Subject: Field robot for work between maize rows

Hello,

We are a start-up that places nitrogen for maize growers. We need a driverless field robot that runs in the gap between two rows, sprays liquid fertiliser at the plants' feet, and later sows a cover crop under the standing maize. It has a mast for its satellite receiver and radio. We need ten a year. The first three must be in growers' fields next June, where a farm mechanic has to keep them running.

Rows are 762 mm apart. Please stay within 620 mm wide and 2.6 m long, with at least 100 mm of ground clearance. Apart from the mast nothing may stand above 1.25 m, and mast and antennas end at 2.4 m. Empty, it may weigh 450 kg.

Fully loaded, it should work at 1.8 m/s on soft soil and on slopes up to 8%. All wheels must stay on the ground when one rides over a 60 mm clod. At the row's end it turns into the third gap over without shunting. It runs five hours before it needs fuel or charge, in dust, chaff, rain and 35 °C.

It carries 120 litres of urea-ammonium nitrate (1.28 kg a litre, corrosive) and sprays two rows to each side at 170 litres a hectare. It sows rye at 50 kg a hectare in its own gap and the one on each side, for 1.2 km per fill.

Our tender's hose has a 25 mm cam-lock coupling, the satellite receiver a 5/8-11 thread, and our electronics run on 12 V. A person at either end must be able to stop the robot, and so must our radio. The stop function follows ISO 13850.

Our partner shops cast, mould, machine, print, weld, form and cut metals and plastics, and lay up composites. We have the usual suppliers of engines, electric drives, hydraulics, rubber goods and electronics.

Regards,
Field operations

The designer's answer:

**What a 762 mm gap leaves**

Tyres 125 mm wide on a 430 mm track measure 555 mm over all, which leaves 103 mm to each row. Between the tyres 305 mm remain, and the chassis takes 284 of them. Everything bulky must go above, ahead of or behind the wheels.

I set the empty mass at 363 kg, but my estimate from the pieces is nearer 390 kg, so I calculate with that. With 143 kg rated in the front body and 63 kg in the tail, the robot weighs about 600 kg. Soft soil resists with roughly a fifth of the weight and the slope adds 8%: 600 × 9.81 × 0.28 = 1.65 kN, or 3.0 kW at 1.8 m/s.

**Turning into the third gap**

Three gaps make a half circle of 1.14 m radius.

- Skid steering has a lever of 215 mm for the tyres' push, while their grip resists sideways at 470 mm. The robot would turn only with its wheels spinning, and dig up the soil.
- Steered front wheels need 45° on the inner side. A 540 mm tyre then reaches 235 mm inward from its centre, past the robot's middle. Steering all four leaves about 74 mm for a chassis.
- A hinge midway between the axles turns no wheel against its body. At 50° the axles run on a radius of 470 / tan 25° = 1,008 mm.

I take the hinge.

**Four wheels on a clod**

A rigid machine would lift a wheel. Four sprung wheels would need room beside the chassis that isn't there. So the front body also twists about its own length, by 10° each way: 430 × sin 10° = 75 mm between its wheels. The twist bearing lies ahead of the steering pivot and turns with the front body, so the front axle can tilt at any lock.

**The joint**

Steering is hardest at a standstill with the front full and the tail empty. I estimate 2.45 kN on the front axle. Dragging it sideways takes 0.6 × 2450 × 0.47 = 690 N·m. A cylinder on a crank would have lost over a third of its lever at 50°. A helical rotary actuator keeps its torque and brings its own bearings and load-holding valves. It gives 620 N·m rated and 930 peak, so steering at a standstill is for short moves.

A welded S355 straddle grips both ends of its shaft and holds a 60 mm twist spindle. The spindle's 55 mm shank is welded into two plates 123 mm apart, so 930 N·m arrives as two forces of 7.6 kN. Bending in the shank is 930 000 / 16 300 = 57 MPa. Two flanged bronze bushes, 67 mm between centres, see 13.9 kN from this moment, or 6 MPa.

**Five hours of work**

On soft level ground the wheels take 2.1 kW. Battery drive would draw about 3.2 kW with the electronics and the blower: 16 kWh in five hours, or some 115 kg of cells that need hours to charge. Engine, pumps and full fuel tank weigh about 75 kg and refill in minutes. I choose a 9.7 kW water-cooled diesel. At about 5 kW and 0.3 kg/kWh, 12 litres should last six hours.

Oil carries the power, because a hydraulic wheel motor fits inside the narrow chassis without a gearbox. Each displaces 200 cm³: at 100 bar and 85% it gives 270 N·m, against the 111 N·m that 1.65 kN asks of each wheel. The 16 cm³ pump delivers 58 l/min at 3,600 rpm, of which 64 rpm, or 1.8 m/s, takes 51 before leakage and slip. On each side a divider gives front and rear motors equal flow, so a light wheel can't spin alone.

The electrical load is about 565 W, or 47 A at 12 V. A 70 A alternator still gives about 56 A when hot.

**Tanks that are the frame**

A separate frame with tanks inside would waste width, and moulded tanks would need tooling before June. So the bodies are welded from 5052 aluminium, 4 mm for skins and 8 mm for walls, and hold the liquid themselves. Brass, copper and zinc stay out of it. Where M12 screws need thread, 20 mm pads back up the walls.

The engine stands over the tail tank, which makes the robot tail-heavy. Two 20 mm steel belly covers, 11 kg each, guard the front bay and bring the front axle to about a fifth of the empty weight. The tail tank is filled from the front one and emptied first.

**Nitrogen and seed**

Four nozzles, aimed 381 and 1,143 mm to each side, are rated at 1.6 l/min of water each. The denser fertiliser flows at 6.4 / √1.28 = 5.7 l/min in all; the diaphragm pump gives 7. The hopper sits inside the front tank. Below it a fluted roller meters 45 cm³ a turn, and air from a 220 W blower carries the seed through two risers and hoses to outlets at the tail.

**Making ten a year**

- Plates and sheets are laser-cut and bent, then welded or screwed. Tabs, slots and holes cost no tool.
- The hood frame is steel, with sawn square posts; the outlet plate, in seed and spray, is stainless.
- Hubs (C45), bushes, spindle and tank fittings are turned.
- The valve block and controller boxes are milled from 6061.
- The seed meter's curved ducts are sintered from nylon powder, since no cutter would reach them.

Engine, pumps, motors, actuator, wheels, cooler, valves and sensors are bought.

**Hoses, leads and the stop**

The oil and liquid hoses to the front pass over the pivot, close to its axis, so that steering bends them and hardly pulls. They drop beside the straddle and enter the front bay through lined windows.

One stop button is on the mast and one on the front hatch. They, the radio stop and the computer's watchdog open a safety relay that cuts power to both controllers. That centres the pump, sets the brakes and drops the fuel solenoid, whatever the computer does.

**Assembly and service**

Weld, leak-test and coat the bodies. Fit motors, steering and seed meter, then join the halves at the actuator. Lower in the engine with its pumps, then the shelf with tanks and electronics, then the hood frame with the cooler. Deck, mast, panels, outlets and wheels follow.

The spray pump comes down on its own hatch, the seed meter through the belly, and the battery slides out to the left.

**Check against the brief**

- Width 555 mm of 620, length 2,278 mm of 2,600: met.
- Height 1,092 mm of 1,250 at the silencer, 2,149 mm of 2,400 at the tallest whip: met.
- Clearance 119 mm, under the tail's drain plug, with 100 asked: met if the full load squashes the tyres by less than 19 mm. That is to be measured; else they must be stiffer.
- Empty mass: met at 363 kg and at 390, with 450 allowed; to be weighed.
- Liquid: 87 + 49 = 136 litres by estimate, for 120; to be confirmed by filling.
- Spraying: 5.7 l/min over 3.05 m at 1.8 m/s is 173 l/ha; the rate is met with passes four gaps apart. Three gaps apart, every third row would be sprayed twice, 231 l/ha on average, so for spraying the robot is programmed to turn into the fourth gap, on a radius of 1.52 m. The buyer asked for the third, and has yet to agree. Whether the outer jets get past the near row is to be tested.
- Seed: 27 litres last 15 minutes, or 1.6 km, with 1.2 km asked: met. 50 kg/ha needs the roller's full 40 rpm, with no reserve, so a faster gear motor is needed. Rate and throw into the side gaps are to be tested.
- Speed on 8%: not shown. The wheels need 51 of the pump's 58 l/min, which leaves little for leakage and for slip on soft soil; both are to be worked out and tested. Motors of 160 cm³ would need only 41 l/min, and still give 216 N·m. If the ground demands rated torque on all wheels, the engine holds only 1.3 m/s.
- Clod 75 mm straight ahead, with 60 asked: met. At the 45° of lock that the row's end needs, 63 mm: it hangs on the twist stops. At the actuator's full 60° it would be 59 mm, just too little, so the controller holds the lock to 50°, which leaves 61 mm if the welded stops allow the full 10° of twist; that is to be measured, and below 9.8° they must be ground back.
- Turning radius 1.01 m at 50° of lock, against the 1.14 m of the third gap: met.
- Five hours, 35 °C, dust, chaff, rain and corrosion: to be tested.
- Cam-lock 25 mm, receiver thread 5/8-11, 12 V: met.
- Stops at both ends and by radio: provided; ISO 13850 to be assessed.
- Ten a year, three by June: no piece waits for a mould or die; delivery of bought units is to be confirmed. Repair by a farm mechanic is to be tried.

These weak spots stay open. The track is narrow, so above 5° of slope the controller holds the lock to 30°; the radius grows to 1.75 m and the robot must shunt. Nothing yet limits the forward speed in a turn, where 1.8 m/s on 1.14 m means 0.29 g sideways; the tipping speed must be worked out and the controller held below it. It ramps speed at 0.15 g to keep the nose down. A stop skips that ramp, and at full speed in reverse the locked wheels could tip the robot back towards a person at its tail. So the controller holds reverse to 0.2 m/s, and shunting takes longer. Empty and at 50° of lock, I estimate the centre of mass 0.5 m up and 130 mm ahead of the rear axle. With the tail down an 8% slope 90 mm of that are left, and to tip, the centre must rise by 90² / (2 × 500) = 8 mm; the motion at 0.2 m/s can lift it by 0.2² / (2 × 9.81) = 2 mm. This is to be tested before release. The liquid suction hose comes close to its smallest bend at full left lock and twist; if it goes below, its loop must be longer. The satellite receiver ends at 1.82 m, under tall maize, where camera and laser scanner must guide; whether they keep the wheels off the rows there is to be tested.

design.py (build123d, millimetres) builds the pieces and their assembly, and ends with product, the parts list, where each made piece names the folder of its shop programs. Its other words: bodies: what moves as one, the first standing still; joins: how the copies of a body hold; joints: a tree, each at 0 in the pose drawn; holds_by: the pair that keeps a setting, or hand, or load; stops: copies that meet at the end of a range; rolls: how it runs on the floor; cables: drawn only; order: each copy with the way it comes from, and how far; show: about six seconds of the product at work; along: threaded on before the wire is fixed; carries: the load of its use; yearly: how many are made in a year; spec: the ratings, loads, sizes and flows of such a product; drives: what moves each axis; tools: tool points with their payload. Part 1 of 5:

FILE: design.py
"""An articulated diesel-hydraulic field robot that runs between rows of maize, with its air seeder.

x is to the right, y forward, z up; the origin lies on the ground under the steering pivot.
"""

import math
from functools import cache

from build123d import *


# ---- Both bodies
HALF = 265  # half the width of either body
BELLY = 148  # ground clearance of the tanks
AXLE_Y, AXLE_Z, TRACK = 470, 270, 430
THIN, SKIN, PLATE, WALL, HEAVY, PAD = 2, 4, 6, 8, 12, 20  # sheet and plate thicknesses
THIN_R, SKIN_R, PLATE_R = 2.5, 5, 8  # inside bend radii
FLOOR = BELLY + SKIN
SPINE = 142  # half the width of the chassis between the tyres
BAY = SPINE - WALL
PITCH = {3: 0.5, 4: 0.7, 5: 0.8, 6: 1, 8: 1.25, 10: 1.5, 12: 1.75, 16: 1.5, 18: 1.5, 20: 1.5, 22: 1.5, 27: 2, 33: 2}
CLEAR = {3: 3.4, 4: 4.5, 5: 5.5, 6: 6.6, 8: 9, 10: 11, 12: 13.5}
RIGHT, LEFT, AHEAD, BACK, UP, DOWN = (1, 0, 0), (-1, 0, 0), (0, 1, 0), (0, -1, 0), (0, 0, 1), (0, 0, -1)
SIDES = (1, -1)

# ---- Tank fittings
BOSS_D, BOSS_LENGTH, BOSS_THREAD = 40, 20, 27  # ISO 6149 port M27 x 2
FILL_D, FILL_THREAD = 50, 33  # ISO 6149 port M33 x 2
CONE_WIDER, CONE_DEPTH, CONE_ANGLE = 2.4, 3.1, 15  # the O-ring's seat in both ports; its mouth is so much wider than the thread
SPIGOT_PILOT, SPIGOT_LENGTH = 18, 36
WELD_GAP = 0.4  # on the diameter of a hole that takes a welded fitting
BOSS_PROFILE = [(19.5, 0), (20, 0.5), (20, 19.5), (19.5, BOSS_LENGTH)]
FILL_PROFILE = [(24.5, 0), (25, 0.5), (25, 19.5), (24.5, BOSS_LENGTH)]
NECK_LENGTH = 72
NECK_PROFILE = [(19.5, 0), (20, 0.5), (20, 71.5), (19.5, NECK_LENGTH)]
# Each spigot has a bead, behind which its hose is clipped.
SPIGOT_PROFILE = [(9, -2), (9, 0), (13, 0), (13, 4), (9.5, 4), (9.5, 28), (10.3, 29.5), (10.3, 32), (8.5, SPIGOT_LENGTH)]  # 19 mm hose
SMALL_SPIGOT_PROFILE = [(9, -2), (9, 0), (13, 0), (13, 4), (4.1, 4), (4.1, 18), (4.8, 19.5), (4.8, 21), (3.6, 24)]  # 8 mm hose
SPIGOT_BORE, SMALL_SPIGOT_BORE = 13, 5

# ---- Rear chassis
TAIL, TAIL_END, TAIL_TOP = -1215, -775, 340
TAIL_CORNER = [(HALF - 35, TAIL), (HALF, TAIL + 70)]
TONGUE = -552  # between the rear walls the tail tank runs on to the wheel motors
SPINE_END, SPINE_TOP = -105, 400
SHELF_Z, SHELF_REAR, SHELF_FRONT, SHELF_HALF = 565, -690, -195, 252
SHELF_TOP = SHELF_Z + WALL
RAIL, RAIL_REAR, RAIL_FRONT = 20, -690, -230
RAIL_Y = (-680, -245)
FENDER_R = 285
TAIL_OUTLET, TAIL_GAUGE, TAIL_BREATHER, TAIL_INLET, TAIL_DRAIN = (30, 170), (-80, 190), (-146, -1085), (120, -1070), (0, -620)
BEARER_THREAD = 13.5
MOUNT_X, MOUNT_Y, MOUNT_HEIGHT = 190, (-990, -797), 30  # on both sides of the power unit's centre of gravity
ANGLE_BOLT, POST_BOLTS, RIB_BOLTS = (120, -1182), [(203, -1188), (228, -1118)], [(235, -842), (235, -803)]
SPRAY_PUMP_AT, SPRAY_PUMP_FEET, STRAINER_Y, STRAINER_D = (0, -255), (38, 45), -38, 44
PUMP_OPENING, PUMP_HATCH = (160, 200), (204, 240)
PUMP_HATCH_SCREWS = [(x, SPRAY_PUMP_AT[1] + y) for x in (-91, 91) for y in (-100, 0, 100)]
GUIDE_HALF, GUIDE_Z, GUIDE_EYE, GUIDE_BOLTS = 134, 465, (240, 66), (55, 382)

# ---- Wheel drives
MOTOR_BOLT_CIRCLE, MOTOR_PILOT, MOTOR_FLANGE, MOTOR_LENGTH = 147.6, 110, 18, 128  # SAE four-bolt wheel mount
MOTOR_PORTS, MOTOR_PORT_R = (40, 72), 54  # from the robot's middle, and from the axle
MOTOR_PILOT_PORTS = (100, 20)  # brake and drain: from the robot's middle, and to each side
TAPER_D, TAPER_START, TAPER = 31.75, 53, 1 / 8  # SAE J501 taper shaft
HUB_LENGTH, HUB_FACE, HUB_FLANGE = 42, 36, 14
HUB_PROFILE = [(27, 0), (28, 1), (28, 22), (62, 22), (63, 23), (63, 35), (62, HUB_FACE), (29.95, HUB_FACE), (29.95, 41), (29, HUB_LENGTH)]
HUB_BORE = [(TAPER_D / 2, 0), ((TAPER_D - HUB_LENGTH * TAPER) / 2, HUB_LENGTH)]
HUB_WASHER, SHAFT_THREAD = (21, 50, 6), 34  # DIN 6340: bore, across, thick
KEY_WIDTH, KEY_TOP, KEYWAY_TOP = 8, 18.5, 18.8
WHEEL_BOLT_CIRCLE, DISC = 100, 4
TYRE_LUGS = 16  # in each row

# ---- Centre joint
# The twist axis lies ahead of the steering pivot, so both front wheels share their load at any lock
TWIST_Z, TWIST_RANGE, STEER_RANGE = 232, 10, 50  # the controller holds the lock to 50 of the actuator's 60 degrees
BAY_REAR, BAY_FRONT = 215, 760  # the dry bay of the front wheel motors and the seed meter
HOUSING_LENGTH, HOUSING_BORE, HOUSING_BOLT_CIRCLE = 98, 70, 112
HOUSING_PROFILE = [(41, 0), (42, 1), (42, 22), (66.5, 22), (67.5, 23), (67.5, 41), (66.5, 42), (45, 42), (45, 97), (44, HOUSING_LENGTH)]
TWIST_FACE = BAY_REAR + PAD - HOUSING_PROFILE[2][1]  # rear end of the twist housing
GREASE_AT = 54  # between the two bushes
BUSH_FLANGE, BUSH_BORE = 4, 60
BUSH_PROFILE = [(40.5, -BUSH_FLANGE), (41, -3.5), (41, 0), (35.045, 0), (35.045, 33.5), (34.5, 35)]  # 0.09 tight in the housing
SPINDLE_LENGTH = HOUSING_LENGTH + 2 * BUSH_FLANGE + 0.4  # 0.4 of end play
# The shank runs back through two plates 123 apart and is welded to both, so that they take the steering's moment as two forces of 7.6 kN.
# 0.14 of play on the journal leaves 0.09 in the pressed bushes.
SHANK_D, SHANK_LENGTH, STRADDLE_RIB_Y = 55, 143, 84
SPINDLE_PROFILE = [(SHANK_D / 2 - 1, -SHANK_LENGTH), (SHANK_D / 2, 1 - SHANK_LENGTH), (SHANK_D / 2, 0), (29.93, 0), (29.93, SPINDLE_LENGTH - 1), (29, SPINDLE_LENGTH)]
CAP_BOLT_CIRCLE, CAP_THREAD = 34, 20
FOOT_Y = SPINE_END + PAD  # the face that the actuator's foot bears on
ACTUATOR_HALF, ACTUATOR_D, ACTUATOR_FOOT, ACTUATOR_BOLTS = 90, 120, 14, (72, 38)
SHAFT_BOLT_CIRCLE, SHIM = 76, 1
STRADDLE_HALF, STRADDLE_WEB_X, STRADDLE_FRONT = 72, 60, TWIST_FACE - BUSH_FLANGE
STRADDLE_GAP = (-ACTUATOR_HALF - SHIM, ACTUATOR_HALF)  # between its arms, from the twist axis
STOP_RISE, STOP_BACK = (54, 100), 122  # the twist stops: above the twist axis, and their outer face
HOSE_WINDOW_AT, HOSE_WINDOW, HOSE_WINDOW_R = (104, 219), (44, 106), 12  # one to each side of the twist housing
SENSOR_Z, SENSOR_EARS, SENSOR_BOLTS, SENSOR_THREAD = 372, 21, (9, 346), 10

# ---- Front body
FRONT_REAR, NOSE, NOSE_HALF = 100, 985, 150
FRONT_PLAN = [(195, FRONT_REAR), (HALF, 220), (HALF, 778), (NOSE_HALF, NOSE)]
FRONT_TOP, LEDGE, SKIRT = 690, 585, 326
OVERHANG, STRADDLE_NOTCH = 348, 130  # the tank's floor above the straddle, and half the skirt's notch for it
TOP_LINE = [(NOSE, 595), (786, FRONT_TOP), (331, FRONT_TOP), (226, LEDGE), (FRONT_REAR, LEDGE)]
KEEL_LINE = [(BAY_REAR, BELLY), (880, BELLY), (NOSE, 191)]
ARCH_R, ARCH_LEAN = 292, 33
RECESS_HALF, RECESS_BACK, RECESS_Z = 95, 875, (225, 425)
CONDUIT_D, CONDUIT_Z = 25, 305
CAMERA_BOLTS = [(x, z) for x in (-28, 28) for z in (257, 396)]
FRONT_OUTLET, FRONT_GAUGE, FRONT_BREATHER = (112, 178), (-80, 186), (50, 750)
FRONT_FILLER, FRONT_DRAIN = (-140, 752), (0, 820)
BELLY_OPENINGS = [((-104, 104), y) for y in ((250, 470), (514, 735))]  # the strip between them ties both walls at the axle
BELLY_COVER, BELLY_Y = (280, 258), (362, 622)
BELLY_RAIL, BELLY_RAIL_X, BELLY_RAIL_Y = (20, 10), 119, (245, 739)
BELLY_HOLES = [(x, y) for x in (-BELLY_RAIL_X, BELLY_RAIL_X) for y in (-105, 0, 105)]
BELLY_SCREWS = [(x, middle + y) for middle in BELLY_Y for x, y in BELLY_HOLES]
BELLY_RAIL_HOLES = [(0, y) for x, y in BELLY_SCREWS if x > 0]
HATCH_HALF, HATCH_Y, HATCH_THICK = 190, (349, 714), 3
GASKET, GASKET_GAP = 1.5, 1  # washers stop the hatch when the foam is squeezed by a third
HATCH_OPENING = (122, 368, 678)  # half width, rear, front
HATCH_SCREWS = [(x, y) for x in (-100, 0, 100) for y in (359, 687)] + [(x, y) for x in (-133, 133) for y in (468, 578)]
HATCH_THREAD = 7
HATCH_GLAND, GLAND_BORE = (-95, 395), 10
HOPPER_PLUG_AT, HOPPER_PLUG_D, FRONT_BUTTON_AT = (-50, 555), 120, (-98, 654)

# ---- Seeder
HOPPER_Y, HOPPER_FLOOR, HOPPER_SLOPE, HOPPER_FLAT = (343, 717), OVERHANG + 2 * SKIN + HEAVY, 30, 60
HOPPER_HALF, HOPPER_WIDE, HOPPER_FLARE = 128, 192, 578  # it widens above the wheel arches
ROLLER_Y, ROLLER_Z, ROLLER_D, ROLLER_FLUTES, FLUTE_D, FLUTE_SKEW, BARREL_HALF = 640, 305, 50, 10, 12, 18, 62
THROAT, METER_FOOT, METER_FLANGE = (84, 30), 229, 6
BRUSH_BACK, BRISTLES = (92, 8, 7), 4
SEED_SENSOR_Z = ROLLER_Z + 32
DUCT_X, DUCT_Z, DUCT_D, DUCT_BORE, DUCT_BEND = 30, 253, 36, 28, 35
# Each ejector as (radius, y from the roller): diffuser, 18 mm throat, suction chamber, 15 mm nozzle. It gives 2.3 kPa at 0.8 m3/min, or 16 m/s in the hose.
EJECTOR = [(DUCT_BORE / 2, -60), (9, -17), (9, -12), (12, -10), (12, 10), (7.5, 10), (7.5, 16), (13, 51)]
PLENUM_Y, BLOWER_HIGH, BLOWER_EARS = (ROLLER_Y + 45, ROLLER_Y + 73), 36, 56
RISER_D, RISER_BEND, RISER_FOOT_Y, RISER_Y, RISER_KNEE = 32, 64, ROLLER_Y - 96, 398, 455
RISER_FLANGE, RISER_SEAL, RISER_SQUEEZE = 44, 6, 1.8  # the foam is squeezed by 30%
RISER_FOOT, RISER_TOP = OVERHANG - WALL, FRONT_TOP - HATCH_THICK - RISER_SEAL + RISER_SQUEEZE
METER_OUTLET = RISER_FOOT - RISER_SEAL + RISER_SQUEEZE
METER_BOLTS, METER_THREAD = [(-78, ROLLER_Y - 24), (-78, ROLLER_Y + 22), (78, ROLLER_Y - 34)], 7
BLOWER_FEET = [(s * BLOWER_EARS, ROLLER_Y) for s in SIDES]
GEAR_MOTOR_BOLTS = [(ROLLER_Y - 36, ROLLER_Z), (ROLLER_Y + 36, ROLLER_Z)]
SEED_OUTLET_BOLTS = [(-66, RISER_Y), (66, RISER_Y)]

# ---- Power unit
ENGINE_Y, CRANK_Z = -722, 505  # face of the flywheel housing
BELL_D, BELL_BOLT_CIRCLE, COUPLING_BOLT_CIRCLE = 256, 238, 120
DOWEL_D, DOWEL_HALF, COUPLING_PILOT = 8, 10, 52  # two dowels centre the pump's plate, and a pilot the coupling
PUMP_PILOT, PUMP_BOLTS, PUMP_FLANGE = 82.55, 106.4, 14  # SAE A two-bolt flange
ALTERNATOR_X, ALTERNATOR_Y, ALTERNATOR_Z = 130, (-350, -230), 120  # from the engine's origin; a straight driver passes it to the mount below
ALTERNATOR_D, ALTERNATOR_STUD = 106, 25  # a compact 70 A frame; its output stud lies so far below the shaft
OIL_SWITCH, COOLANT_SWITCH = (-124, -272, 15), (-100, -290, 232)  # their terminals, from the engine's origin
SILENCER_AT, SILENCER_Z, SILENCER_D = (131, -918), 745, 92
AIR_CLEANER_AT, AIR_CLEANER_Z, AIR_CLEANER_D, AIR_CLEANER_EARS = (-170, -915), 715, 132, 76
COOLER_HALF, COOLER_REAR, COOLER_FRONT, COOLER_Z = 200, -1190, -1146, (505, 790)
COOLER_BOLT_Z, FAN_Z, FAN_EARS = (545, 740), 648, 118
BLOCK_Y, BLOCK_SIZE, BLOCK_LEDGE = -275, (200, 90, 104), (15, 6)
LINE_Z, GALLERY_Z, UPPER_LINE_Z, GALLERY_Y = 24, 50, 74, 17
SPOT_D, SPOT_DEPTH, PORT_THREAD, PORT_STUD = 25, 1, 15, 12  # ISO 9974-1 ports M18 x 1.5: the ring in the fitting's collar seals on the spot face
BLOCK_BOLTS = [(x, y) for x in (-14, 14) for y in (-53, 53)]
BLOCK_FEEDS = [(30, -GALLERY_Y), (0, GALLERY_Y)]
# Left and right motors face opposite ways, so each gallery feeds the outer port on one side and the inner port on the other.
BLOCK_CAVITIES = [(s * x, -s * e * GALLERY_Y) for s in SIDES for x, e in zip(MOTOR_PORTS, (-1, 1))]
CAGE_D, CAGE_DEPTH, LANDS = 16.5, 36, [(15, 56), (12, 77)]  # a cartridge's cavity; it seals in two reamed lands (across, deep), above and below the gallery

# ---- On the shelf
TANK_X, TANK_Y, TANK_SIZE = 136, -561, (232, 222, 245)  # 12 litres each
TANK_EARS = [(x, y) for x in (-76, 92) for y in (-120, 120)]
TANK_OUTLET, TANK_NECK_Y, TANK_RETURN = (-41, -84), -74, (60, 70)  # the return enters deep under the surface, and points away from the outlet
BATTERY_AT, BATTERY_SIZE, BATTERY_SPAN = (-150, -365), (197, 132, 185), 69.3  # size U1
COMPUTER_AT, COMPUTER_FEET = (210, -342), [(-15, -96), (-15, 96)]
# 29 mm are free over the board, 18 for its upright plugs and the rest for their wires to bend; flat plugs would let the box be 12 lower
BOX_SIZE, BOX_CORNER, BOX_BOLTS, HEADER_HEIGHT = (128, 172, 40), 6, (58, 80), 10
BOX_POCKET, BOX_WELL, BOX_POCKET_R, BOX_LEDGE, BOX_FLOOR = (112, 156), (110, 126), 12, 9, 3
BOX_SEAL, BOX_SEAL_R, BOX_CORD, BOX_GROOVE = (118, 162), 15, 2, (2.5, 1.5)  # the O-ring is squeezed by a quarter
BOARD_SIZE, BOARD_THICK, BOARD_CORNER, BOARD_HOLES = (100, 146), 1.6, 6, (42, 68)
BOX_SOCKETS, SOCKET_THREAD = [(26, -54), (-26, 54)], 18
DRIVE_BOX_AT, IMPLEMENT_BOX_AT = (84, -344), (152, -466)
SHELF_CABLE_SLOT, SHELF_SLOT = (0, -395), (110, 34)
LANE_HALF, LANE_Y, LANE_HEIGHT, LANE_SCREWS = 19.5, (-686, -456), 244, [(0, -677), (0, -466)]

# ---- Hood
DECK_LINE = [(-222, 828), (-640, 875), (-830, 875), (-1135, 846), (-1180, 846)]
DECK_Z, DECK_REAR_Z = DECK_LINE[1][1], DECK_LINE[-1][1]
RIB_X = HALF - THIN - PLATE  # inner face of the side ribs
POST, POST_X, POST_Y = 25, 235.5, -1167.5
POST_FOOT_TOP, POST_TOP = TAIL_TOP + PLATE, DECK_REAR_Z - THIN - PLATE
BAND_REAR, BAND_END, BAND_BOTTOM, BAND_R = -1205, -1160, 773, 22
ROD_D, ROD_Y, ROD_R, ROD_Z = 12, -1212, 30, (626, 767)
LOWER_ROD_Y, LOWER_ROD_R, LOWER_ROD_Z = -1263, 60, 418  # it passes behind the seed tubes
ROD_X = POST_X + POST / 2 + ROD_D / 2
PANEL_BOTTOM, PANEL_SEAM, PANEL_FRONT, PANEL_ARCH_R = 354, -821, -212, 288
PANEL_FOLD, PANEL_FOLD_ANGLE, PANEL_FLANGE, FLANGE_SCREW = -1122, 12, 36, 23
SEAM_SCREW_Z = (397, 613, 826)
REAR_PANEL_SCREWS = [(-1035, 839), (-892, 853), *((PANEL_SEAM - 25, z) for z in SEAM_SCREW_Z)]
FRONT_PANEL_SCREWS = [(-505, 712), (-246, 503), *((PANEL_SEAM + 25, z) for z in SEAM_SCREW_Z)]
VENT_TOP, VENT_PITCH, VENT_HEIGHT = 799, 29, 15
# Vents as (row, rear end, front end); those of the front panel leave two crossing bands.
REAR_VENTS = [(k, -1087, -898 if k in (6, 7) else -870) for k in range(10)] + [(k, -914, -870) for k in range(10, 14)]
FRONT_VENTS = ([(k, -780, min(-644 + 32 * k, -473 - 25 * k)) for k in range(11)] + [(k, -564 + 34 * k, -264) for k in range(8)]
               + [(5.5 + k, -533 - 28 * k, -459 + 35 * k) for k in range(3)])
BEAM_Y, BEAM_BOTTOM = (-835, -665), 828
DECK_REAR_SCREWS = [(s * x, -1157) for s in SIDES for x in (146, 212)]
DECK_MID_SCREWS = [(-206, -812), (0, -812), (206, -812)]
FRONT_BAR_Y, FRONT_BAR_SCREWS = -247, (-206, 206)
HAND_SLOT_AT, HAND_SLOT = (210, -780), (70, 22)
CAP_NOTCH, CAP_NOTCH_Y = (196, 48), -1174
LOUVRE_X, LOUVRE_Y, LOUVRE_SIZE, LOUVRE_BLADES, LOUVRE_PITCH = 134, -1052, (214, 112, 9), 4, 26
LOUVRE_SCREWS = [(x, y) for x in (-101, 101) for y in (-45, 33)]
TRAY_Y, TRAY_HALF, TRAY_Z = (-706, -372), 258, DECK_Z + WALL
TRAY_SCREWS = [(s * x, -691) for s in SIDES for x in (60, 235)]
DECK_CABLE_HOLE, DECK_CABLE_D = (0, -520), 28
ENGINE_ROOM = 14  # round silencer and air cleaner, which shake with the engine
BEACON_AT, BEACON_EARS = (-128, -755), 40
BULKHEAD_Y, BULKHEAD_FEET = -228, [(-150, -209), (0, -209), (150, -209)]
BULKHEAD_SLOT_AT, BULKHEAD_SLOT = (0, 700), (190, 56)
ISOLATOR_AT, PANEL_THREAD = (-205, 640), 22  # 22 mm panel devices
FUSE_BOX_AT, SAFETY_RELAY_AT, VALVE_BANK_AT, FILTER_AT = (-105, 738), (85, 760), (90, 645), (-75, 650)
UNIT_BOLTS = 26  # from the middle of each unit on the bulkhead
BUMPER_Z = 805

# ---- Tail: spray valves and seed outlets
ANGLE_SIZE, ANGLE_HALF = (70, 55), 138
OUTLET_THICK, OUTLET_TOP, OUTLET_SHELF, OUTLET_REAR, OUTLET_HALF = 3, 398, 170, -1268, 215
OUTLET_BOLTS = [(s * x, z) for s in SIDES for x, z in ((125, 380), (87, 356))]
OUTLET_HOLES = [(x, z) for x in (-19, 19) for z in (356, 374)]
HOSE_Y, SPLITTER_X, SPLITTER_Z, SPLITTER_ANGLE, ELBOW_SPREAD = -1243, 112, 490, 27, 64
SPRAY_VALVE_FEET, BANK_Z, NOZZLE_X, NOZZLE_Z = [(-60, -1153), (60, -1153)], 382, 179, (370, 394)
# From the rear, and round from straight down: the jets pass outside the seed tubes, and land 381 and 1143 to each side.
NOZZLE_LEAN, NOZZLE_AIM = 60, (29, 69)

# ---- Mast
MAST_Y, MAST_D, MAST_WALL, MAST_FOOT, MAST_TOP = -760, 80, 3, 878, 1701
MAST_SLIT = (3, 135)
MAST_SPIGOT_BORE = 60
MAST_SPIGOT_PROFILE = [(34, -17), (35, -16), (35, -5), (39.5, -5), (39.5, 0), (36.8, 0), (36.8, 148), (35.5, 152)]
CLAMP_Z, CLAMP_HEIGHT = (886, 953), 50
FLAG_Z, FLAG_REACH, FLAG_SPRING_Y = 1084, -140, -82
MAST_BUTTON_AT, BUTTON_TAB = (80, -24), 52  # on a tab of the flag bracket's left cheek, ahead of the mast
LAMP_BOX_Z, LAMP_BOX_HALF, LAMP_BOX_DEPTH = (1197, 1309), 52, 45
LAMP_Z, LAMP_Y, LAMP_SCREWS = (1216, 1253, 1290), 4, 26
LAMP_BUSH_D, LAMP_BUSH_NECK, LAMP_BUSH_BORE = 10, 8, 5
RADIO_Z, RADIO_EARS = 1502, (78, 38)
MAST_GROMMET_HOLE, MAST_GROMMET_BORE = 20, 16
# Holes as (angle from the rear, height, size).
GROMMET_HOLES = [(angle, z, MAST_GROMMET_HOLE) for angle, z in ((22, 1108), (15, 1668), (180, FLAG_Z + MAST_BUTTON_AT[1]))]
LAMP_HOLES = [(s * 90, z, LAMP_BUSH_NECK) for s in SIDES for z in LAMP_Z]
MAST_HOLES = GROMMET_HOLES + LAMP_HOLES
ARM_ANGLES, ARM_BOLTS, ARM_REACH = (0, 143), (70, 92), 170
SHORT_WHIP_AT, LONG_WHIP_AT = (-12, -120), (-62, -100)
REAR_CAMERA_AT, REAR_CAMERA_DIP = (36, -108), 35  # under the antenna plate, clear of the seed hoses
STUD_D, STUD_PITCH, STUD_SEAT, STUD_TOP = 15.88, 2.309, 13, 33  # 5/8-11 UNC
STUD_PROFILE = [(19.5, 0), (20, 0.5), (20, 12), (19, STUD_SEAT), (6.3, STUD_SEAT), (6.3, 18), (STUD_D / 2, 18), (STUD_D / 2, 31.4), (6.3, STUD_TOP)]


# ======================================================================== Sketches and features
def side(x):
    """The plane at x: its axes are y and z, and it faces right."""
    return Plane.YZ.offset(x)


def level(z):
    return Plane.XY.offset(z)


def cross(y):
    """The plane at y: its axes are x and z, and it faces the rear."""
    return Plane.XZ.offset(-y)


def slope(a, b):
    """The plane that rises from (y, z) a to b: its first axis is x, its second runs from a toward b."""
    return Plane((0, *a), x_dir=RIGHT, z_dir=(0, a[1] - b[1], b[0] - a[0]))


def facet(a, b):
    """The upright plane from (x, y) a to b: its first axis runs along the ground, its second is z."""
    return Plane((*a, 0), x_dir=(b[0] - a[0], b[1] - a[1], 0), z_dir=(b[1] - a[1], a[0] - b[0], 0))


def seat(point, out):
    """A place on a face, with z pointing out of it."""
    return Location(Plane(point, z_dir=out))


def seats(plane, points, out=1):
    return [seat(plane.from_local_coords(p), plane.z_dir * out) for p in points]


def both(half):
    """A symmetric line from its right half."""
    return [(-p[0], *p[1:]) for p in reversed(half)] + list(half)


def pairs(points):
    return [(s * x, y) for s in SIDES for x, y in points]


def corners(x, y, about=(0, 0)):
    return [(about[0] + i * x, about[1] + j * y) for i in SIDES for j in SIDES]


def circle(d, count, start=0, about=(0, 0)):
    turns = [math.radians(start + 360 * k / count) for k in range(count)]
    return [(about[0] + d / 2 * math.cos(a), about[1] + d / 2 * math.sin(a)) for a in turns]


def box(u, v):
    return [(u[0], v[0]), (u[1], v[0]), (u[1], v[1]), (u[0], v[1])]


def centred(size, about=(0, 0)):
    return box(*((m - s / 2, m + s / 2) for m, s in zip(about, size)))


def height(line, y):
    """The height of a side line at y."""
    a, b = next((a, b) for a, b in zip(line, line[1:]) if min(a[0], b[0]) <= y <= max(a[0], b[0]))
    return a[1] + (b[1] - a[1]) * (y - a[0]) / (b[0] - a[0])


def beside(line, distance):
    """The line that runs at a distance to the left of this one."""
    normals = [Vector(a[1] - b[1], b[0] - a[0]).normalized() for a, b in zip(line, line[1:])]
    shifts = [(m + n) / (1 + m.dot(n)) for m, n in zip(normals[:1] + normals, normals + normals[-1:])]
    return [(p[0] + distance * s.X, p[1] + distance * s.Y) for p, s in zip(line, shifts)]


def outline(plane, points, radius=0):
    """A polygon with rounded corners; a third number is that corner's own radius."""
    clockwise = sum(a[0] * b[1] - b[0] * a[1] for a, b in zip(points, points[1:] + points[:1])) < 0
    with BuildSketch(plane) as sketch:
        Polygon(*[p[:2] for p in (points[::-1] if clockwise else points)], align=None)
        for p in points:
            if r := (p[2] if len(p) > 2 else radius):
                fillet(sketch.vertices().sort_by_distance((p[0], p[1], 0))[0], r)
    return sketch.sketch


def folded(plane, line, thickness, radius):
    """The section of a bent sheet that lies to the left of the line; radius is that inside its bends."""
    lefts = [(b[0] - a[0]) * (c[1] - b[1]) > (b[1] - a[1]) * (c[0] - b[0]) for a, b, c in zip(line, line[1:], line[2:])]
    near = [0, *(radius + thickness * left for left in lefts), 0]
    far = [0, *(radius + thickness * (not left) for left in lefts), 0]
    return outline(plane, [(*p, r) for p, r in zip(line, near)] + [(*p, r) for p, r in zip(beside(line, thickness), far)][::-1])


def arch(y, radius, leans, legs):
    """The line of a wheel arch over the axle at y: two legs that lean in from upright, and where they would meet."""
    rear, front = (math.radians(a) for a in leans)
    middle, reach = (math.pi - rear + front) / 2, radius / math.cos((math.pi - rear - front) / 2)
    return [(y - radius * math.cos(rear) - legs[0] * math.sin(rear), AXLE_Z + radius * math.sin(rear) - legs[0] * math.cos(rear)),
            (y + reach * math.cos(middle), AXLE_Z + reach * math.sin(middle)),
            (y + radius * math.cos(front) + legs[1] * math.sin(front), AXLE_Z + radius * math.sin(front) - legs[1] * math.cos(front))]


def discs(plane, points, d):
    with BuildSketch(plane) as sketch:
        with Locations(*points):
            Circle(d / 2)
    return sketch.sketch


def slots(plane, points, size, rotation=0):
    with BuildSketch(plane) as sketch:
        with Locations(*points):
            SlotOverall(*size, rotation=rotation)
    return sketch.sketch


def band(plane, size, radius, width):
    """A strip along a rounded rectangle."""
    with BuildSketch(plane) as sketch:
        RectangleRounded(size[0] + width, size[1] + width, radius + width / 2)
        RectangleRounded(size[0] - width, size[1] - width, radius - width / 2, mode=Mode.SUBTRACT)
    return sketch.sketch


def cut(sketch, depth):
    """Cuts the sketch out, so deep to each side of its plane."""
    extrude(sketch, amount=depth, both=True, mode=Mode.SUBTRACT)


def holes(plane, points, d, depth=PAD):
    cut(discs(plane, points, d), depth)


def bores(places, d, depth):
    """Flat-ended holes below the seats."""
    with Locations(*places):
        Cylinder(d / 2, depth, align=(Align.CENTER, Align.CENTER, Align.MAX), mode=Mode.SUBTRACT)


def drilled(places, d, depth):
    """Blind holes below the seats that end in the drill's point."""
    with Locations(*places):
        add(Solid.revolve(outline(Plane.XZ, [(0, 0), (d / 2, 0), (d / 2, -depth), (0, -depth - 0.3 * d)]).face(), 360, Axis.Z), mode=Mode.SUBTRACT)


def core_depth(size, depth):
    """How deep the tap drill goes for a blind thread."""
    return depth + 2 * PITCH[size]


def tapped(places, size, depth):
    bores(places, size, depth)
    drilled(places, round(size - PITCH[size], 1), core_depth(size, depth))


def block(x, y, z, radius=0, mode=Mode.ADD):
    """A block between these limits, with rounded upright edges."""
    extrude(outline(level(z[0]), box(x, y), radius), amount=z[1] - z[0], mode=mode)


def rod(a, b, d, mode=Mode.ADD):
    way = Vector(b) - Vector(a)
    with Locations(seat(a, way)):
        Cylinder(d / 2, way.length, align=(Align.CENTER, Align.CENTER, Align.MIN), mode=mode)


def turned(profile, bore=0):
    """Revolves a profile of (radius, z) about z; bore is a diameter, or a profile too."""
    inside = bore if isinstance(bore, list) else [(bore / 2, profile[0][1]), (bore / 2, profile[-1][1])]
    revolve(outline(Plane.XZ, profile + inside[::-1]), Axis.Z)


def eased(bore, z0, z1, chamfer=0.5):
    """A bore's profile with a lead-in at each end."""
    return [(bore / 2 + chamfer, z0), (bore / 2, z0 + chamfer), (bore / 2, z1 - chamfer), (bore / 2 + chamfer, z1)]


def piped(points, radius, d, mode=Mode.ADD):
    """Sweeps a round section along a line with bent corners."""
    with BuildLine() as path:
        FilletPolyline(*points, radius=radius)
    sweep(discs(Plane(points[0], z_dir=Vector(points[1]) - Vector(points[0])), [(0, 0)], d), path.wire(), mode=mode)


def on_deck(x, y):
    """A seat on top of the deck."""
    a, b = next((a, b) for a, b in zip(DECK_LINE, DECK_LINE[1:]) if b[0] <= y <= a[0])
    return Location(Plane((x, y, height(DECK_LINE, y)), x_dir=RIGHT, z_dir=slope(b, a).z_dir))


# ======================================================================== Tank fittings
def port_cone(thread, top, root):
    """The seat of an ISO 6149 port, from the face down to the diameter root."""
    mouth = (thread + CONE_WIDER) / 2
    foot = mouth - CONE_DEPTH * math.tan(math.radians(CONE_ANGLE))
    return [(mouth, top), (foot, top - CONE_DEPTH), (root / 2, top - CONE_DEPTH - foot + root / 2)]


def make_tank_boss():
    with BuildPart() as boss:
        turned(BOSS_PROFILE, [(BOSS_THREAD / 2, 0), *port_cone(BOSS_THREAD, BOSS_LENGTH, BOSS_THREAD)[::-1]])
    return boss.part


def make_fill_boss():
    with BuildPart() as boss:
        turned(FILL_PROFILE, [(FILL_THREAD / 2, 0), *port_cone(FILL_THREAD, BOSS_LENGTH, FILL_THREAD)[::-1]])
    return boss.part


def make_filler_neck():
    with BuildPart() as neck:
        core = BOSS_THREAD - PITCH[BOSS_THREAD]
        turned(NECK_PROFILE, [(core / 2, 0), *port_cone(BOSS_THREAD, NECK_LENGTH, core)[::-1]])
        bores([Pos(0, 0, NECK_LENGTH)], BOSS_THREAD, BOSS_LENGTH)
    return neck.part


def make_hose_spigot():
    with BuildPart() as spigot:
        turned(SPIGOT_PROFILE, SPIGOT_BORE)
    return spigot.part


def make_small_spigot():
    with BuildPart() as spigot:
        turned(SMALL_SPIGOT_PROFILE, SMALL_SPIGOT_BORE)
    return spigot.part


# ======================================================================== Rear chassis
TAIL_PLAN = [*((*p, SKIN_R + SKIN) for p in TAIL_CORNER), (HALF, TAIL_END)]
MOUNTS = pairs([(MOUNT_X, y) for y in MOUNT_Y])
BEARER_HOLES = MOUNTS + pairs([ANGLE_BOLT, *POST_BOLTS, *RIB_BOLTS])
MOTOR_BOLTS = circle(MOTOR_BOLT_CIRCLE, 4, 45)
HOUSING_BOLTS = circle(HOUSING_BOLT_CIRCLE, 6, 0, (0, TWIST_Z))


def make_rear_floor():
    with BuildPart() as floor:
        extrude(outline(Plane.XY, both(TAIL_PLAN + [(SPINE, TAIL_END), (SPINE, SPINE_END)])), amount=SKIN)
        cut(outline(Plane.XY, centred(PUMP_OPENING, SPRAY_PUMP_AT), 20), SKIN)
        holes(Plane.XY, PUMP_HATCH_SCREWS, 5)
        holes(Plane.XY, [TAIL_DRAIN], BOSS_D + WELD_GAP)
        holes(Plane.XY, [(-40, -440)], 25)  # drains the dry bay
    return floor.part


def make_pump_hatch():
    """The spray pump stands on it and comes down with it; the strainer's bowl hangs through it, and unscrews by hand"""
    with BuildPart() as hatch:
        extrude(outline(Plane.XY, centred(PUMP_HATCH, SPRAY_PUMP_AT), 10), amount=-SKIN)
        holes(Plane.XY, PUMP_HATCH_SCREWS + corners(*SPRAY_PUMP_FEET, SPRAY_PUMP_AT), CLEAR[5])
        holes(Plane.XY, [(SPRAY_PUMP_AT[0], SPRAY_PUMP_AT[1] + STRAINER_Y)], STRAINER_D + 4)
    return hatch.part


def make_tail_shell():
    with BuildPart() as shell:
        extrude(folded(Plane.XY, both(TAIL_CORNER + [(HALF, TAIL_END)]), SKIN, SKIN_R), amount=TAIL_TOP - WALL - FLOOR)
    return shell.part


def make_tail_wall():
    """Its middle lies inside the tank, and lets liquid pass below and air above."""
    with BuildPart() as wall:
        extrude(outline(Plane.XZ, box((SKIN - HALF, HALF - SKIN), (FLOOR, TAIL_TOP - WALL))), amount=WALL)
        for z in (FLOOR, TAIL_TOP - WALL):
            cut(slots(Plane.XZ, pairs([(70, z)]), (80, 50)), WALL)
    return wall.part


def make_tongue_wall():
    with BuildPart() as wall:
        extrude(outline(Plane.XZ, box((-BAY, BAY), (FLOOR, TAIL_TOP - WALL))), amount=WALL)
        holes(Plane.XZ, [TAIL_OUTLET], SPIGOT_PILOT + WELD_GAP)
        holes(Plane.XZ, [TAIL_GAUGE], BOSS_D + WELD_GAP)
    return wall.part


def make_baffle():
    """A lengthwise plate against slosh, with gaps under it; welded to floor and both ends, it halves the floor's span"""
    rear, front = TAIL + SKIN, TAIL_END - WALL
    middle = (rear + front) / 2
    with BuildPart() as baffle:
        extrude(outline(Plane.YZ, box((rear, front), (0, 150))), amount=SKIN)
        cut(slots(Plane.YZ, [(middle + s * 120, 0) for s in SIDES], (70, 40)), SKIN)
        holes(Plane.YZ, [(middle + y, 90) for y in (-120, 0, 120)], 40)
    return baffle.part


def make_tail_lid():
    with BuildPart() as lid:
        extrude(outline(Plane.XY, both(TAIL_PLAN + [(BAY, TAIL_END), (BAY, TONGUE)])), amount=WALL)
        holes(Plane.XY, BEARER_HOLES, CLEAR[8])
        holes(Plane.XY, [TAIL_BREATHER], BOSS_D + WELD_GAP)
        holes(Plane.XY, [TAIL_INLET], SPIGOT_PILOT + WELD_GAP)
    return lid.part


def make_bearer():
    """Welded under the lid; its blind threads carry engine and hood and keep the tank tight"""
    with BuildPart() as bearer:
        extrude(outline(Plane.XY, both([(222, -1203), (249, -1150), (249, -1100), (208, -1075), (208, -885), (249, -860), (249, -786), (174, -786), (174, -1160)]), 10), amount=-PAD)
        tapped(seats(Plane.XY, BEARER_HOLES), 8, BEARER_THREAD)
    return bearer.part


def motor_opening(y):
    holes(Plane.YZ, [(y, AXLE_Z)], MOTOR_PILOT + 0.5)
    holes(Plane.YZ, [(y + u, AXLE_Z + v) for u, v in MOTOR_BOLTS], CLEAR[12])


def make_rear_wall():
    """Behind the shelf its edge drops along the fender, to leave the engine room to shake."""
    with BuildPart() as wall:
        extrude(outline(Plane.YZ, [(TAIL_END, FLOOR), (SPINE_END, FLOOR), (SPINE_END, SPINE_TOP), (-215, SPINE_TOP, 10),
                                   (-215, SHELF_Z, 6), (-676, SHELF_Z, 6), (-676, 482, 20), (-724, 420, 60), (-760, TAIL_TOP + WALL, 6), (TAIL_END, TAIL_TOP + WALL)]), amount=WALL)
        motor_opening(-AXLE_Y)
        cut(outline(Plane.YZ, centred((150, 60), (-AXLE_Y, 440)), 20), WALL)  # hand hole to the hoses
    return wall.part


def make_motor_pad():
    with BuildPart() as pad:
        extrude(outline(Plane.XY, centred((138, 138)), 16), amount=PAD)
        holes(Plane.XY, [(0, 0)], MOTOR_PILOT + 2)
        holes(Plane.XY, MOTOR_BOLTS, 12)
    return pad.part


def make_fender():
    with BuildPart() as fender:
        extrude(folded(Plane.YZ, arch(-AXLE_Y, FENDER_R, (20, 45), (30, 50)), SKIN, FENDER_R), amount=RIB_X - 1 - SPINE)
    return fender.part


def make_shelf_rail():
    """Welded along its underside, so that the shelf lies flat on it."""
    with BuildPart() as rail:
        block((-RAIL / 2, RAIL / 2), (RAIL_REAR, RAIL_FRONT), (-RAIL, 0))
        holes(Plane.XY, [(0, y) for y in RAIL_Y], 6)
    return rail.part


def make_spine_wall():
    with BuildPart() as wall:
        extrude(outline(Plane.XZ, box((-BAY, BAY), (FLOOR, SPINE_TOP))), amount=PAD)
        holes(Plane.XZ, pairs([GUIDE_BOLTS]), 6)
    return wall.part


def make_hose_guide():
    """Its lined eye holds the hoses above the straddle, and takes their pull off the fittings"""
    x, z = GUIDE_BOLTS
    with BuildPart() as guide:
        extrude(outline(Plane.XZ, both([(x - 17, 420, 8), (x - 17, z - 14, 6), (x + 17, z - 14, 6), (x + 17, 408, 10), (GUIDE_HALF, 420, 20), (GUIDE_HALF, GUIDE_Z + 45, 30)])), amount=-SKIN)
        cut(slots(Plane.XZ, [(0, GUIDE_Z)], GUIDE_EYE), SKIN)
        holes(Plane.XZ, pairs([GUIDE_BOLTS]), CLEAR[6])
    return guide.part


SENSOR_SEATS = seats(Plane.XZ, pairs([SENSOR_BOLTS]), -1)


def make_actuator_pad():
    """Welded to the spine wall; it carries the steering actuator and the angle sensor."""
    with BuildPart() as pad:
        extrude(outline(Plane.XZ, both([(92, TWIST_Z - 60, 16), (92, TWIST_Z + 60, 16), (26, TWIST_Z + 72, 12), (26, SENSOR_Z, 6)])), amount=PAD)
        holes(Plane.XZ, corners(*ACTUATOR_BOLTS, (0, TWIST_Z)), 12)
        tapped(SENSOR_SEATS, 5, SENSOR_THREAD)
    return pad.part


def make_spine_cover():
    with BuildPart() as cover:
        block((-BAY, BAY), (-345, SPINE_END - PAD), (0, WALL))
        holes(Plane.XY, [(x, BLOCK_Y + y) for x, y in BLOCK_BOLTS], 6)
    return cover.part


# ======================================================================== Wheel hub and centre joint
def make_hub():
    with BuildPart() as hub:
        turned(HUB_PROFILE, HUB_BORE)
        block((0, KEYWAY_TOP), (-KEY_WIDTH / 2, KEY_WIDTH / 2), (0, HUB_LENGTH), mode=Mode.SUBTRACT)
        bores(seats(level(HUB_FACE), circle(WHEEL_BOLT_CIRCLE, 4, 45)), 12, HUB_FLANGE)
    return hub.part


GREASE_SEAT = seat((0, HOUSING_PROFILE[7][0], GREASE_AT), AHEAD)


def make_twist_housing():
    with BuildPart() as housing:
        turned(HOUSING_PROFILE, eased(HOUSING_BORE, 0, HOUSING_LENGTH))
        holes(level(HOUSING_PROFILE[2][1]), circle(HOUSING_BOLT_CIRCLE, 6), CLEAR[10])
        bores([GREASE_SEAT], 6, HEAVY)
    return housing.part


def make_twist_bush():
    with BuildPart() as bush:
        turned(BUSH_PROFILE, eased(BUSH_BORE, -BUSH_FLANGE, BUSH_PROFILE[-1][1]))
    return bush.part


def make_twist_spindle():
    with BuildPart() as spindle:
        turned(SPINDLE_PROFILE)
        tapped(seats(level(SPINDLE_LENGTH), circle(CAP_BOLT_CIRCLE, 3, 90)), 10, CAP_THREAD)
    return spindle.part


def make_spindle_cap():
    with BuildPart() as cap:
        extrude(discs(Plane.XY, [(0, 0)], 82), amount=HEAVY)
        holes(Plane.XY, circle(CAP_BOLT_CIRCLE, 3, 90), CLEAR[10])
    return cap.part


def make_twist_stop():
    """A block welded to the joint pad; the straddle's edge meets its leaning face flat on."""
    lean = math.radians(TWIST_RANGE)
    face = [((STRADDLE_HALF + rise * math.sin(lean)) / math.cos(lean), rise) for rise in STOP_RISE]
    with BuildPart() as stop:
        extrude(outline(Plane.XZ, face + [(STOP_BACK, rise) for rise in STOP_RISE[::-1]], 3), amount=PAD / 2, both=True)
    return stop.part


def straddle_arm():
    extrude(outline(Plane.XY, both([(52, -58, 48), (STRADDLE_HALF, 55, 60), (STRADDLE_HALF, STRADDLE_FRONT - HEAVY)])), amount=HEAVY)
    holes(Plane.XY, circle(SHAFT_BOLT_CIRCLE, 4, 45), CLEAR[12])
    cut(outline(Plane.XY, centred((76, 80), (0, 134)), 20), HEAVY)


def make_upper_arm():
    with BuildPart() as arm:
        straddle_arm()
        holes(Plane.XY, [(0, 0)], 6)
    return arm.part


def make_lower_arm():
    with BuildPart() as arm:
        straddle_arm()
    return arm.part


def make_arm_shim():
    """Picked from 0.5 to 1.5 thick to fill what the welded straddle leaves beside the actuator"""
    with BuildPart() as shim:
        extrude(discs(Plane.XY, [(0, 0)], 102), amount=SHIM)
        holes(Plane.XY, circle(SHAFT_BOLT_CIRCLE, 4, 45), CLEAR[12])
    return shim.part


def make_straddle_web():
    with BuildPart() as web:
        extrude(outline(Plane.YZ, box((72, STRADDLE_FRONT - HEAVY), STRADDLE_GAP)), amount=PLATE)
        cut(outline(Plane.YZ, [(90, -58), (156, 0), (90, 58)], 6), PLATE)
        for s in SIDES:
            cut(outline(Plane.YZ, [(106, s * 72), (180, s * 72), (180, s * 8)], 6), PLATE)
    return web.part


def make_straddle_back():
    """Carries the twist spindle; its edges swing between the twist stops."""
    with BuildPart() as back:
        extrude(outline(Plane.XZ, box((-STRADDLE_HALF, STRADDLE_HALF), (STRADDLE_GAP[0] - HEAVY, STRADDLE_GAP[1] + HEAVY))), amount=HEAVY)
        holes(Plane.XZ, [(0, 0)], SHANK_D + WELD_GAP)
    return back.part


def make_straddle_rib():
    """Carries the rear end of the spindle's shank"""
    with BuildPart() as rib:
        extrude(outline(Plane.XZ, box((-STRADDLE_WEB_X, STRADDLE_WEB_X), STRADDLE_GAP)), amount=WALL)
        holes(Plane.XZ, [(0, 0)], SHANK_D + WELD_GAP)
    return rib.part


def make_sensor_bracket():
    with BuildPart() as bracket:
        extrude(folded(Plane.YZ, [(32, SENSOR_Z), (FOOT_Y, SENSOR_Z), (FOOT_Y, 337)], SKIN, SKIN_R), amount=17, both=True)
        holes(cross(FOOT_Y), pairs([SENSOR_BOLTS]), CLEAR[5], SKIN)
        holes(level(SENSOR_Z), [(0, 0)], 20.5, SKIN)
        holes(level(SENSOR_Z), [(0, s * SENSOR_EARS) for s in SIDES], 4, SKIN)
    return bracket.part


# ======================================================================== Front body
OVERHANG_TOP = OVERHANG + SKIN
LINER_LEG = (AXLE_Z + ARCH_R * math.sin(math.radians(ARCH_LEAN)) - OVERHANG_TOP) / math.cos(math.radians(ARCH_LEAN))
LINER_LINE = arch(AXLE_Y, ARCH_R, (ARCH_LEAN, 0), (LINER_LEG, AXLE_Z - FLOOR))
NOSE_FACET = math.dist(*FRONT_PLAN[2:])
REAR_FACET = math.dist(*FRONT_PLAN[:2])


def along_nose(y):
    """How far along the nose's side facet y lies."""
    return (y - FRONT_PLAN[2][1]) / (NOSE - FRONT_PLAN[2][1]) * NOSE_FACET


def plan_half(y):
    """Half the front body's width at y."""
    return height([p[::-1] for p in FRONT_PLAN], y)

@cache
def make_right_skin():
    """Rear face, side and nose of one half; the edges step square across the folds."""
    under, keel = beside(TOP_LINE, SKIN), beside(KEEL_LINE, SKIN)
    fold = 7  # the reach of a fold to each side of its corner
    y_fold = NOSE - fold * (NOSE - FRONT_PLAN[2][1]) / NOSE_FACET
    nose_top, nose_bottom = under[0][1] - 1, keel[-1][1] + 1
    with BuildPart() as skin:
        extrude(folded(level(FLOOR), [(0, FRONT_REAR), *FRONT_PLAN, (0, NOSE)], SKIN, SKIN_R), amount=FRONT_TOP - SKIN - FLOOR)
        # ledge and shoulder
        cut(outline(Plane.YZ, [(0, under[3][1]), (*under[3], SKIN_R + SKIN), (*under[2], SKIN_R), (400, under[2][1]), (400, 800), (0, 800)]), HALF)
        # wheel arch, and the overhang behind it
        with BuildSketch(Plane.YZ):
            with Locations((AXLE_Y, AXLE_Z)):
                Circle(ARCH_R)
            Polygon(*box((0, AXLE_Y + ARCH_R), (0, AXLE_Z)), align=None)
            Polygon(*box((0, FRONT_PLAN[1][1] + 4), (0, 500)), align=None, mode=Mode.SUBTRACT)
            Polygon(*box((0, 300), (0, SKIRT)), align=None)
            Polygon(*box((FRONT_PLAN[1][1] - 2, 300), (0, 413)), align=None)
        extrude(amount=HALF, mode=Mode.SUBTRACT)
        cut(outline(facet(*FRONT_PLAN[:2]), [(REAR_FACET - 58, SKIRT), (REAR_FACET + 10, SKIRT), (REAR_FACET + 10, 413), (REAR_FACET - fold, 413), (REAR_FACET - 50, OVERHANG_TOP)]), HEAVY)
        cut(outline(cross(FRONT_REAR), box((-STRADDLE_NOTCH, STRADDLE_NOTCH), (FLOOR, OVERHANG)), 8), WALL)
        # the nose falls above and rises below
        nose, last = facet(*FRONT_PLAN[2:]), NOSE_FACET - fold
        cut(outline(nose, [(along_nose(under[1][0] - 1), 800), (along_nose(under[1][0] - 1), under[1][1]), (last, height(under, y_fold) - 0.2),
                           (last, nose_top), (last + 30, nose_top), (last + 30, 800)]), HEAVY)
        cut(outline(nose, [(along_nose(keel[1][0] - 1), 0), (along_nose(keel[1][0] - 1), FLOOR), (last, height(keel, y_fold) + 0.2),
                           (last, nose_bottom), (last + 30, nose_bottom), (last + 30, 0)]), HEAVY)
        for z in ((nose_top, 800), (0, nose_bottom)):
            cut(outline(cross(NOSE), box((0, NOSE_HALF - 4), z)), WALL)
        cut(outline(cross(NOSE), box((0, RECESS_HALF), RECESS_Z)), WALL)
    return skin.part


def make_left_skin():
    with BuildPart() as skin:
        mirror(make_right_skin(), about=Plane.YZ)
    return skin.part


def nose_corners(a, b):
    """Trims a sheet's sloping end, from (y, z) a to the nose b, to the body's plan."""
    length, x, fold = math.dist(a, b), plan_half(a[0] + 2), 3
    for s in SIDES:
        cut(outline(level(a[1]), [(s * HALF, FRONT_PLAN[2][1]), (s * x, a[0] - fold), (s * x, a[0] + fold), (s * HALF, a[0] + fold)]), WALL)
        cut(outline(slope(a, b), [(s * x, 0), (s * x, fold), (s * NOSE_HALF, length), (s * NOSE_HALF, length + 5), (s * 300, length + 5), (s * 300, 0)]), WALL)


def make_front_top():
    with BuildPart() as top:
        extrude(folded(Plane.YZ, TOP_LINE, SKIN, SKIN_R), amount=HALF, both=True)
        nose_corners(TOP_LINE[1], TOP_LINE[0])
        for s in SIDES:
            cut(outline(level(LEDGE), [(s * x, y) for x, y in (*FRONT_PLAN[:2], (HALF, FRONT_REAR))]), WALL)
        cut(outline(level(FRONT_TOP), box((-HATCH_HALF, HATCH_HALF), HATCH_Y), 6), WALL)
        holes(level(FRONT_TOP), [FRONT_BREATHER], BOSS_D + WELD_GAP, WALL)
        holes(level(FRONT_TOP), [FRONT_FILLER], FILL_D + WELD_GAP, WALL)
    return top.part


def make_front_floor():
    with BuildPart() as floor:
        extrude(folded(Plane.YZ, KEEL_LINE, SKIN, SKIN_R), amount=HALF, both=True)
        nose_corners(*KEEL_LINE[1:])
        for s in SIDES:
            cut(outline(level(BELLY), box((s * SPINE, s * HALF), (BAY_REAR, AXLE_Y + ARCH_R))), WALL)
        for opening in BELLY_OPENINGS:
            cut(outline(level(BELLY), box(*opening), 12), WALL)
        holes(level(BELLY), BELLY_SCREWS, CLEAR[6], WALL)
        holes(level(BELLY), [FRONT_DRAIN], BOSS_D + WELD_GAP, WALL)
    return floor.part


def make_belly_rail():
    """Welded to the floor beside its openings, along the inner edge and both ends; its threads carry the belly covers"""
    width, high = BELLY_RAIL
    with BuildPart() as rail:
        block((-width / 2, width / 2), BELLY_RAIL_Y, (0, high))
        holes(Plane.XY, BELLY_RAIL_HOLES, 6)
    return rail.part


def make_belly_cover():
    """Two thick skid plates guard hoses and meter; they are the tractor's front weight too, and keep a fifth of the empty robot on the front axle"""
    with BuildPart() as cover:
        extrude(outline(Plane.XY, centred(BELLY_COVER), 10), amount=-PAD)
        holes(Plane.XY, BELLY_HOLES, CLEAR[6])
        holes(Plane.XY, [(0, TWIST_FACE + GREASE_AT - BELLY_Y[0])], 25)  # a drain, and the grease gun's way
    return cover.part


def throat(z, depth):
    """The seed's way from the hopper to the meter."""
    cut(outline(level(z), centred(THROAT, (0, ROLLER_Y)), 4), depth)


def make_bay_roof():
    """Floor of the overhang, then roof and front wall of the motor bay."""
    end = BAY_FRONT + SKIN
    with BuildPart() as roof:
        extrude(folded(Plane.YZ, [(end, FLOOR), (end, OVERHANG_TOP), (BAY_REAR, OVERHANG_TOP)], SKIN, SKIN_R), amount=BAY, both=True)
        y, inside = LINER_LINE[0][0], beside([(0, FRONT_REAR), *FRONT_PLAN[:2]], SKIN)[1:]
        extrude(outline(level(OVERHANG), both([(*inside[0], SKIN_R), (height([p[::-1] for p in inside], y), y), (SPINE, y), (SPINE, BAY_REAR)])), amount=SKIN)
        holes(cross(end), [FRONT_OUTLET], SPIGOT_PILOT + WELD_GAP, SKIN)
        holes(cross(end), [FRONT_GAUGE], BOSS_D + WELD_GAP, SKIN)
        holes(cross(end), [(0, CONDUIT_Z)], CONDUIT_D + WELD_GAP, SKIN)
        holes(level(OVERHANG), pairs([(DUCT_X, RISER_FOOT_Y)]), RISER_D + WELD_GAP, SKIN)
        holes(level(OVERHANG), METER_BOLTS, CLEAR[5], SKIN)
        throat(OVERHANG, SKIN)
    return roof.part


def make_front_wall():
    radius = ARCH_R + 10
    leg = (AXLE_Z + radius * math.sin(math.radians(ARCH_LEAN)) - OVERHANG_TOP) / math.cos(math.radians(ARCH_LEAN))
    rear, crown, front = arch(AXLE_Y, radius, (ARCH_LEAN, 0), (leg, AXLE_Z - FLOOR))
    with BuildPart() as wall:
        extrude(outline(Plane.YZ, [rear, (*crown, radius), front, (BAY_REAR, FLOOR), (BAY_REAR, OVERHANG_TOP)]), amount=WALL)
        motor_opening(AXLE_Y)
    return wall.part


@cache
def make_right_liner():
    """The wheel well's roof; its rear leg follows the cut-back corner of the body."""
    edge = HALF - SKIN
    with BuildPart() as liner:
        extrude(folded(side(SPINE), LINER_LINE, SKIN, ARCH_R), amount=edge - SPINE)
        cut(outline(slope(*LINER_LINE[:2]), [(edge - 29.5, 0), (edge, LINER_LEG - 0.5), (HALF, LINER_LEG - 0.5), (HALF, 0)]), WALL)
    return liner.part


def make_left_liner():
    with BuildPart() as liner:
        mirror(make_right_liner(), about=Plane.YZ)
    return liner.part


def make_joint_pad():
    with BuildPart() as pad:
        extrude(outline(Plane.XZ, box((-BAY, BAY), (FLOOR, OVERHANG))), amount=-PAD)
        for at in pairs([HOSE_WINDOW_AT]):
            cut(outline(Plane.XZ, centred(HOSE_WINDOW, at), HOSE_WINDOW_R), PAD)
        holes(Plane.XZ, [(0, TWIST_Z)], 2 * HOUSING_PROFILE[1][0] + 0.5)
        holes(Plane.XZ, HOUSING_BOLTS, 10)
    return pad.part


RECESS_LINE = [(NOSE - SKIN, RECESS_Z[0]), (RECESS_BACK, RECESS_Z[0]), (RECESS_BACK, RECESS_Z[1]), (NOSE - SKIN, RECESS_Z[1])]


def make_camera_recess():
    with BuildPart() as recess:
        extrude(folded(Plane.YZ, RECESS_LINE, SKIN, SKIN_R), amount=RECESS_HALF, both=True)
        holes(cross(RECESS_BACK), [(0, CONDUIT_Z)], CONDUIT_D + WELD_GAP, SKIN)
    return recess.part


def make_recess_cheek():
    with BuildPart() as cheek:
        extrude(outline(Plane.YZ, beside(RECESS_LINE, SKIN)), amount=SKIN)
    return cheek.part


def make_camera_pad():
    with BuildPart() as pad:
        extrude(outline(Plane.XZ, box((-42, 42), (243, 410)), 8), amount=-WALL)
        holes(Plane.XZ, [(0, CONDUIT_Z)], CONDUIT_D + 8)
        holes(Plane.XZ, CAMERA_BOLTS, 5)
    return pad.part


CONDUIT_LENGTH = RECESS_BACK - BAY_FRONT + 4


def make_conduit():
    """Takes the camera's cable through the tank."""
    with BuildPart() as conduit:
        turned([(CONDUIT_D / 2, 0), (CONDUIT_D / 2, CONDUIT_LENGTH)], CONDUIT_D - 2 * THIN)
    return conduit.part


RING_Z = FRONT_TOP - HATCH_THICK - GASKET_GAP - HEAVY
HATCH_WINDOW = box((-HATCH_OPENING[0], HATCH_OPENING[0]), HATCH_OPENING[1:])
HATCH_PLAN = box((1 - HATCH_HALF, HATCH_HALF - 1), (HATCH_Y[0] + 1, HATCH_Y[1] - 1))


def make_hatch_ring():
    """Its threads are blind, so that no rain gets at the seed."""
    with BuildPart() as ring:
        extrude(outline(Plane.XY, box((-HATCH_HALF - 10, HATCH_HALF + 10), (HATCH_Y[0] - 11, HATCH_Y[1] + 8)), 10), amount=HEAVY)
        cut(outline(Plane.XY, HATCH_WINDOW, 4), HEAVY)
        tapped(seats(level(HEAVY), HATCH_SCREWS), 5, HATCH_THREAD)
    return ring.part


def make_hatch_gasket():
    with BuildPart() as gasket:
        extrude(outline(Plane.XY, box((-144, 144), (HATCH_Y[0] + 1, 696)), 5), amount=GASKET)
        cut(outline(Plane.XY, HATCH_WINDOW, 4), GASKET)
        holes(Plane.XY, HATCH_SCREWS, 10.5)
    return gasket.part


def make_hatch():
    with BuildPart() as hatch:
        extrude(outline(Plane.XY, HATCH_PLAN, 5), amount=HATCH_THICK)
        holes(Plane.XY, HATCH_SCREWS, CLEAR[5])
        holes(Plane.XY, pairs([(DUCT_X, RISER_Y)]), DUCT_BORE)
        holes(Plane.XY, SEED_OUTLET_BOLTS, CLEAR[4])
        holes(Plane.XY, [HATCH_GLAND], 16.5)
        holes(Plane.XY, [HOPPER_PLUG_AT], HOPPER_PLUG_D)
        holes(Plane.XY, [FRONT_BUTTON_AT], PANEL_THREAD + 0.5)
    return hatch.part


# ======================================================================== Seeder
HOPPER_RISE = math.tan(math.radians(HOPPER_SLOPE))
HOPPER_TROUGH = [(HOPPER_Y[1], HOPPER_FLOOR + (HOPPER_Y[1] - ROLLER_Y - HOPPER_FLAT / 2) * HOPPER_RISE), *((ROLLER_Y + s * HOPPER_FLAT / 2, HOPPER_FLOOR) for s in SIDES),
                 (HOPPER_Y[0], HOPPER_FLOOR + (ROLLER_Y - HOPPER_FLAT / 2 - HOPPER_Y[0]) * HOPPER_RISE)]
CHEEK_LINE = [(HOPPER_WIDE, RING_Z), (HOPPER_WIDE, HOPPER_FLARE + HOPPER_WIDE - HOPPER_HALF), (HOPPER_HALF, HOPPER_FLARE), (HOPPER_HALF, HOPPER_FLOOR - SKIN)]
RISER_LINE = [(0, RISER_FOOT_Y, RISER_FOOT), (0, RISER_FOOT_Y, RISER_KNEE), (0, RISER_Y, RISER_KNEE + RISER_FOOT_Y - RISER_Y), (0, RISER_Y, RISER_TOP)]
METER_SEATS = seats(Plane.XY, METER_BOLTS, -1)
SEED_SENSOR = seat((0, ROLLER_Y + 30, SEED_SENSOR_Z), AHEAD)
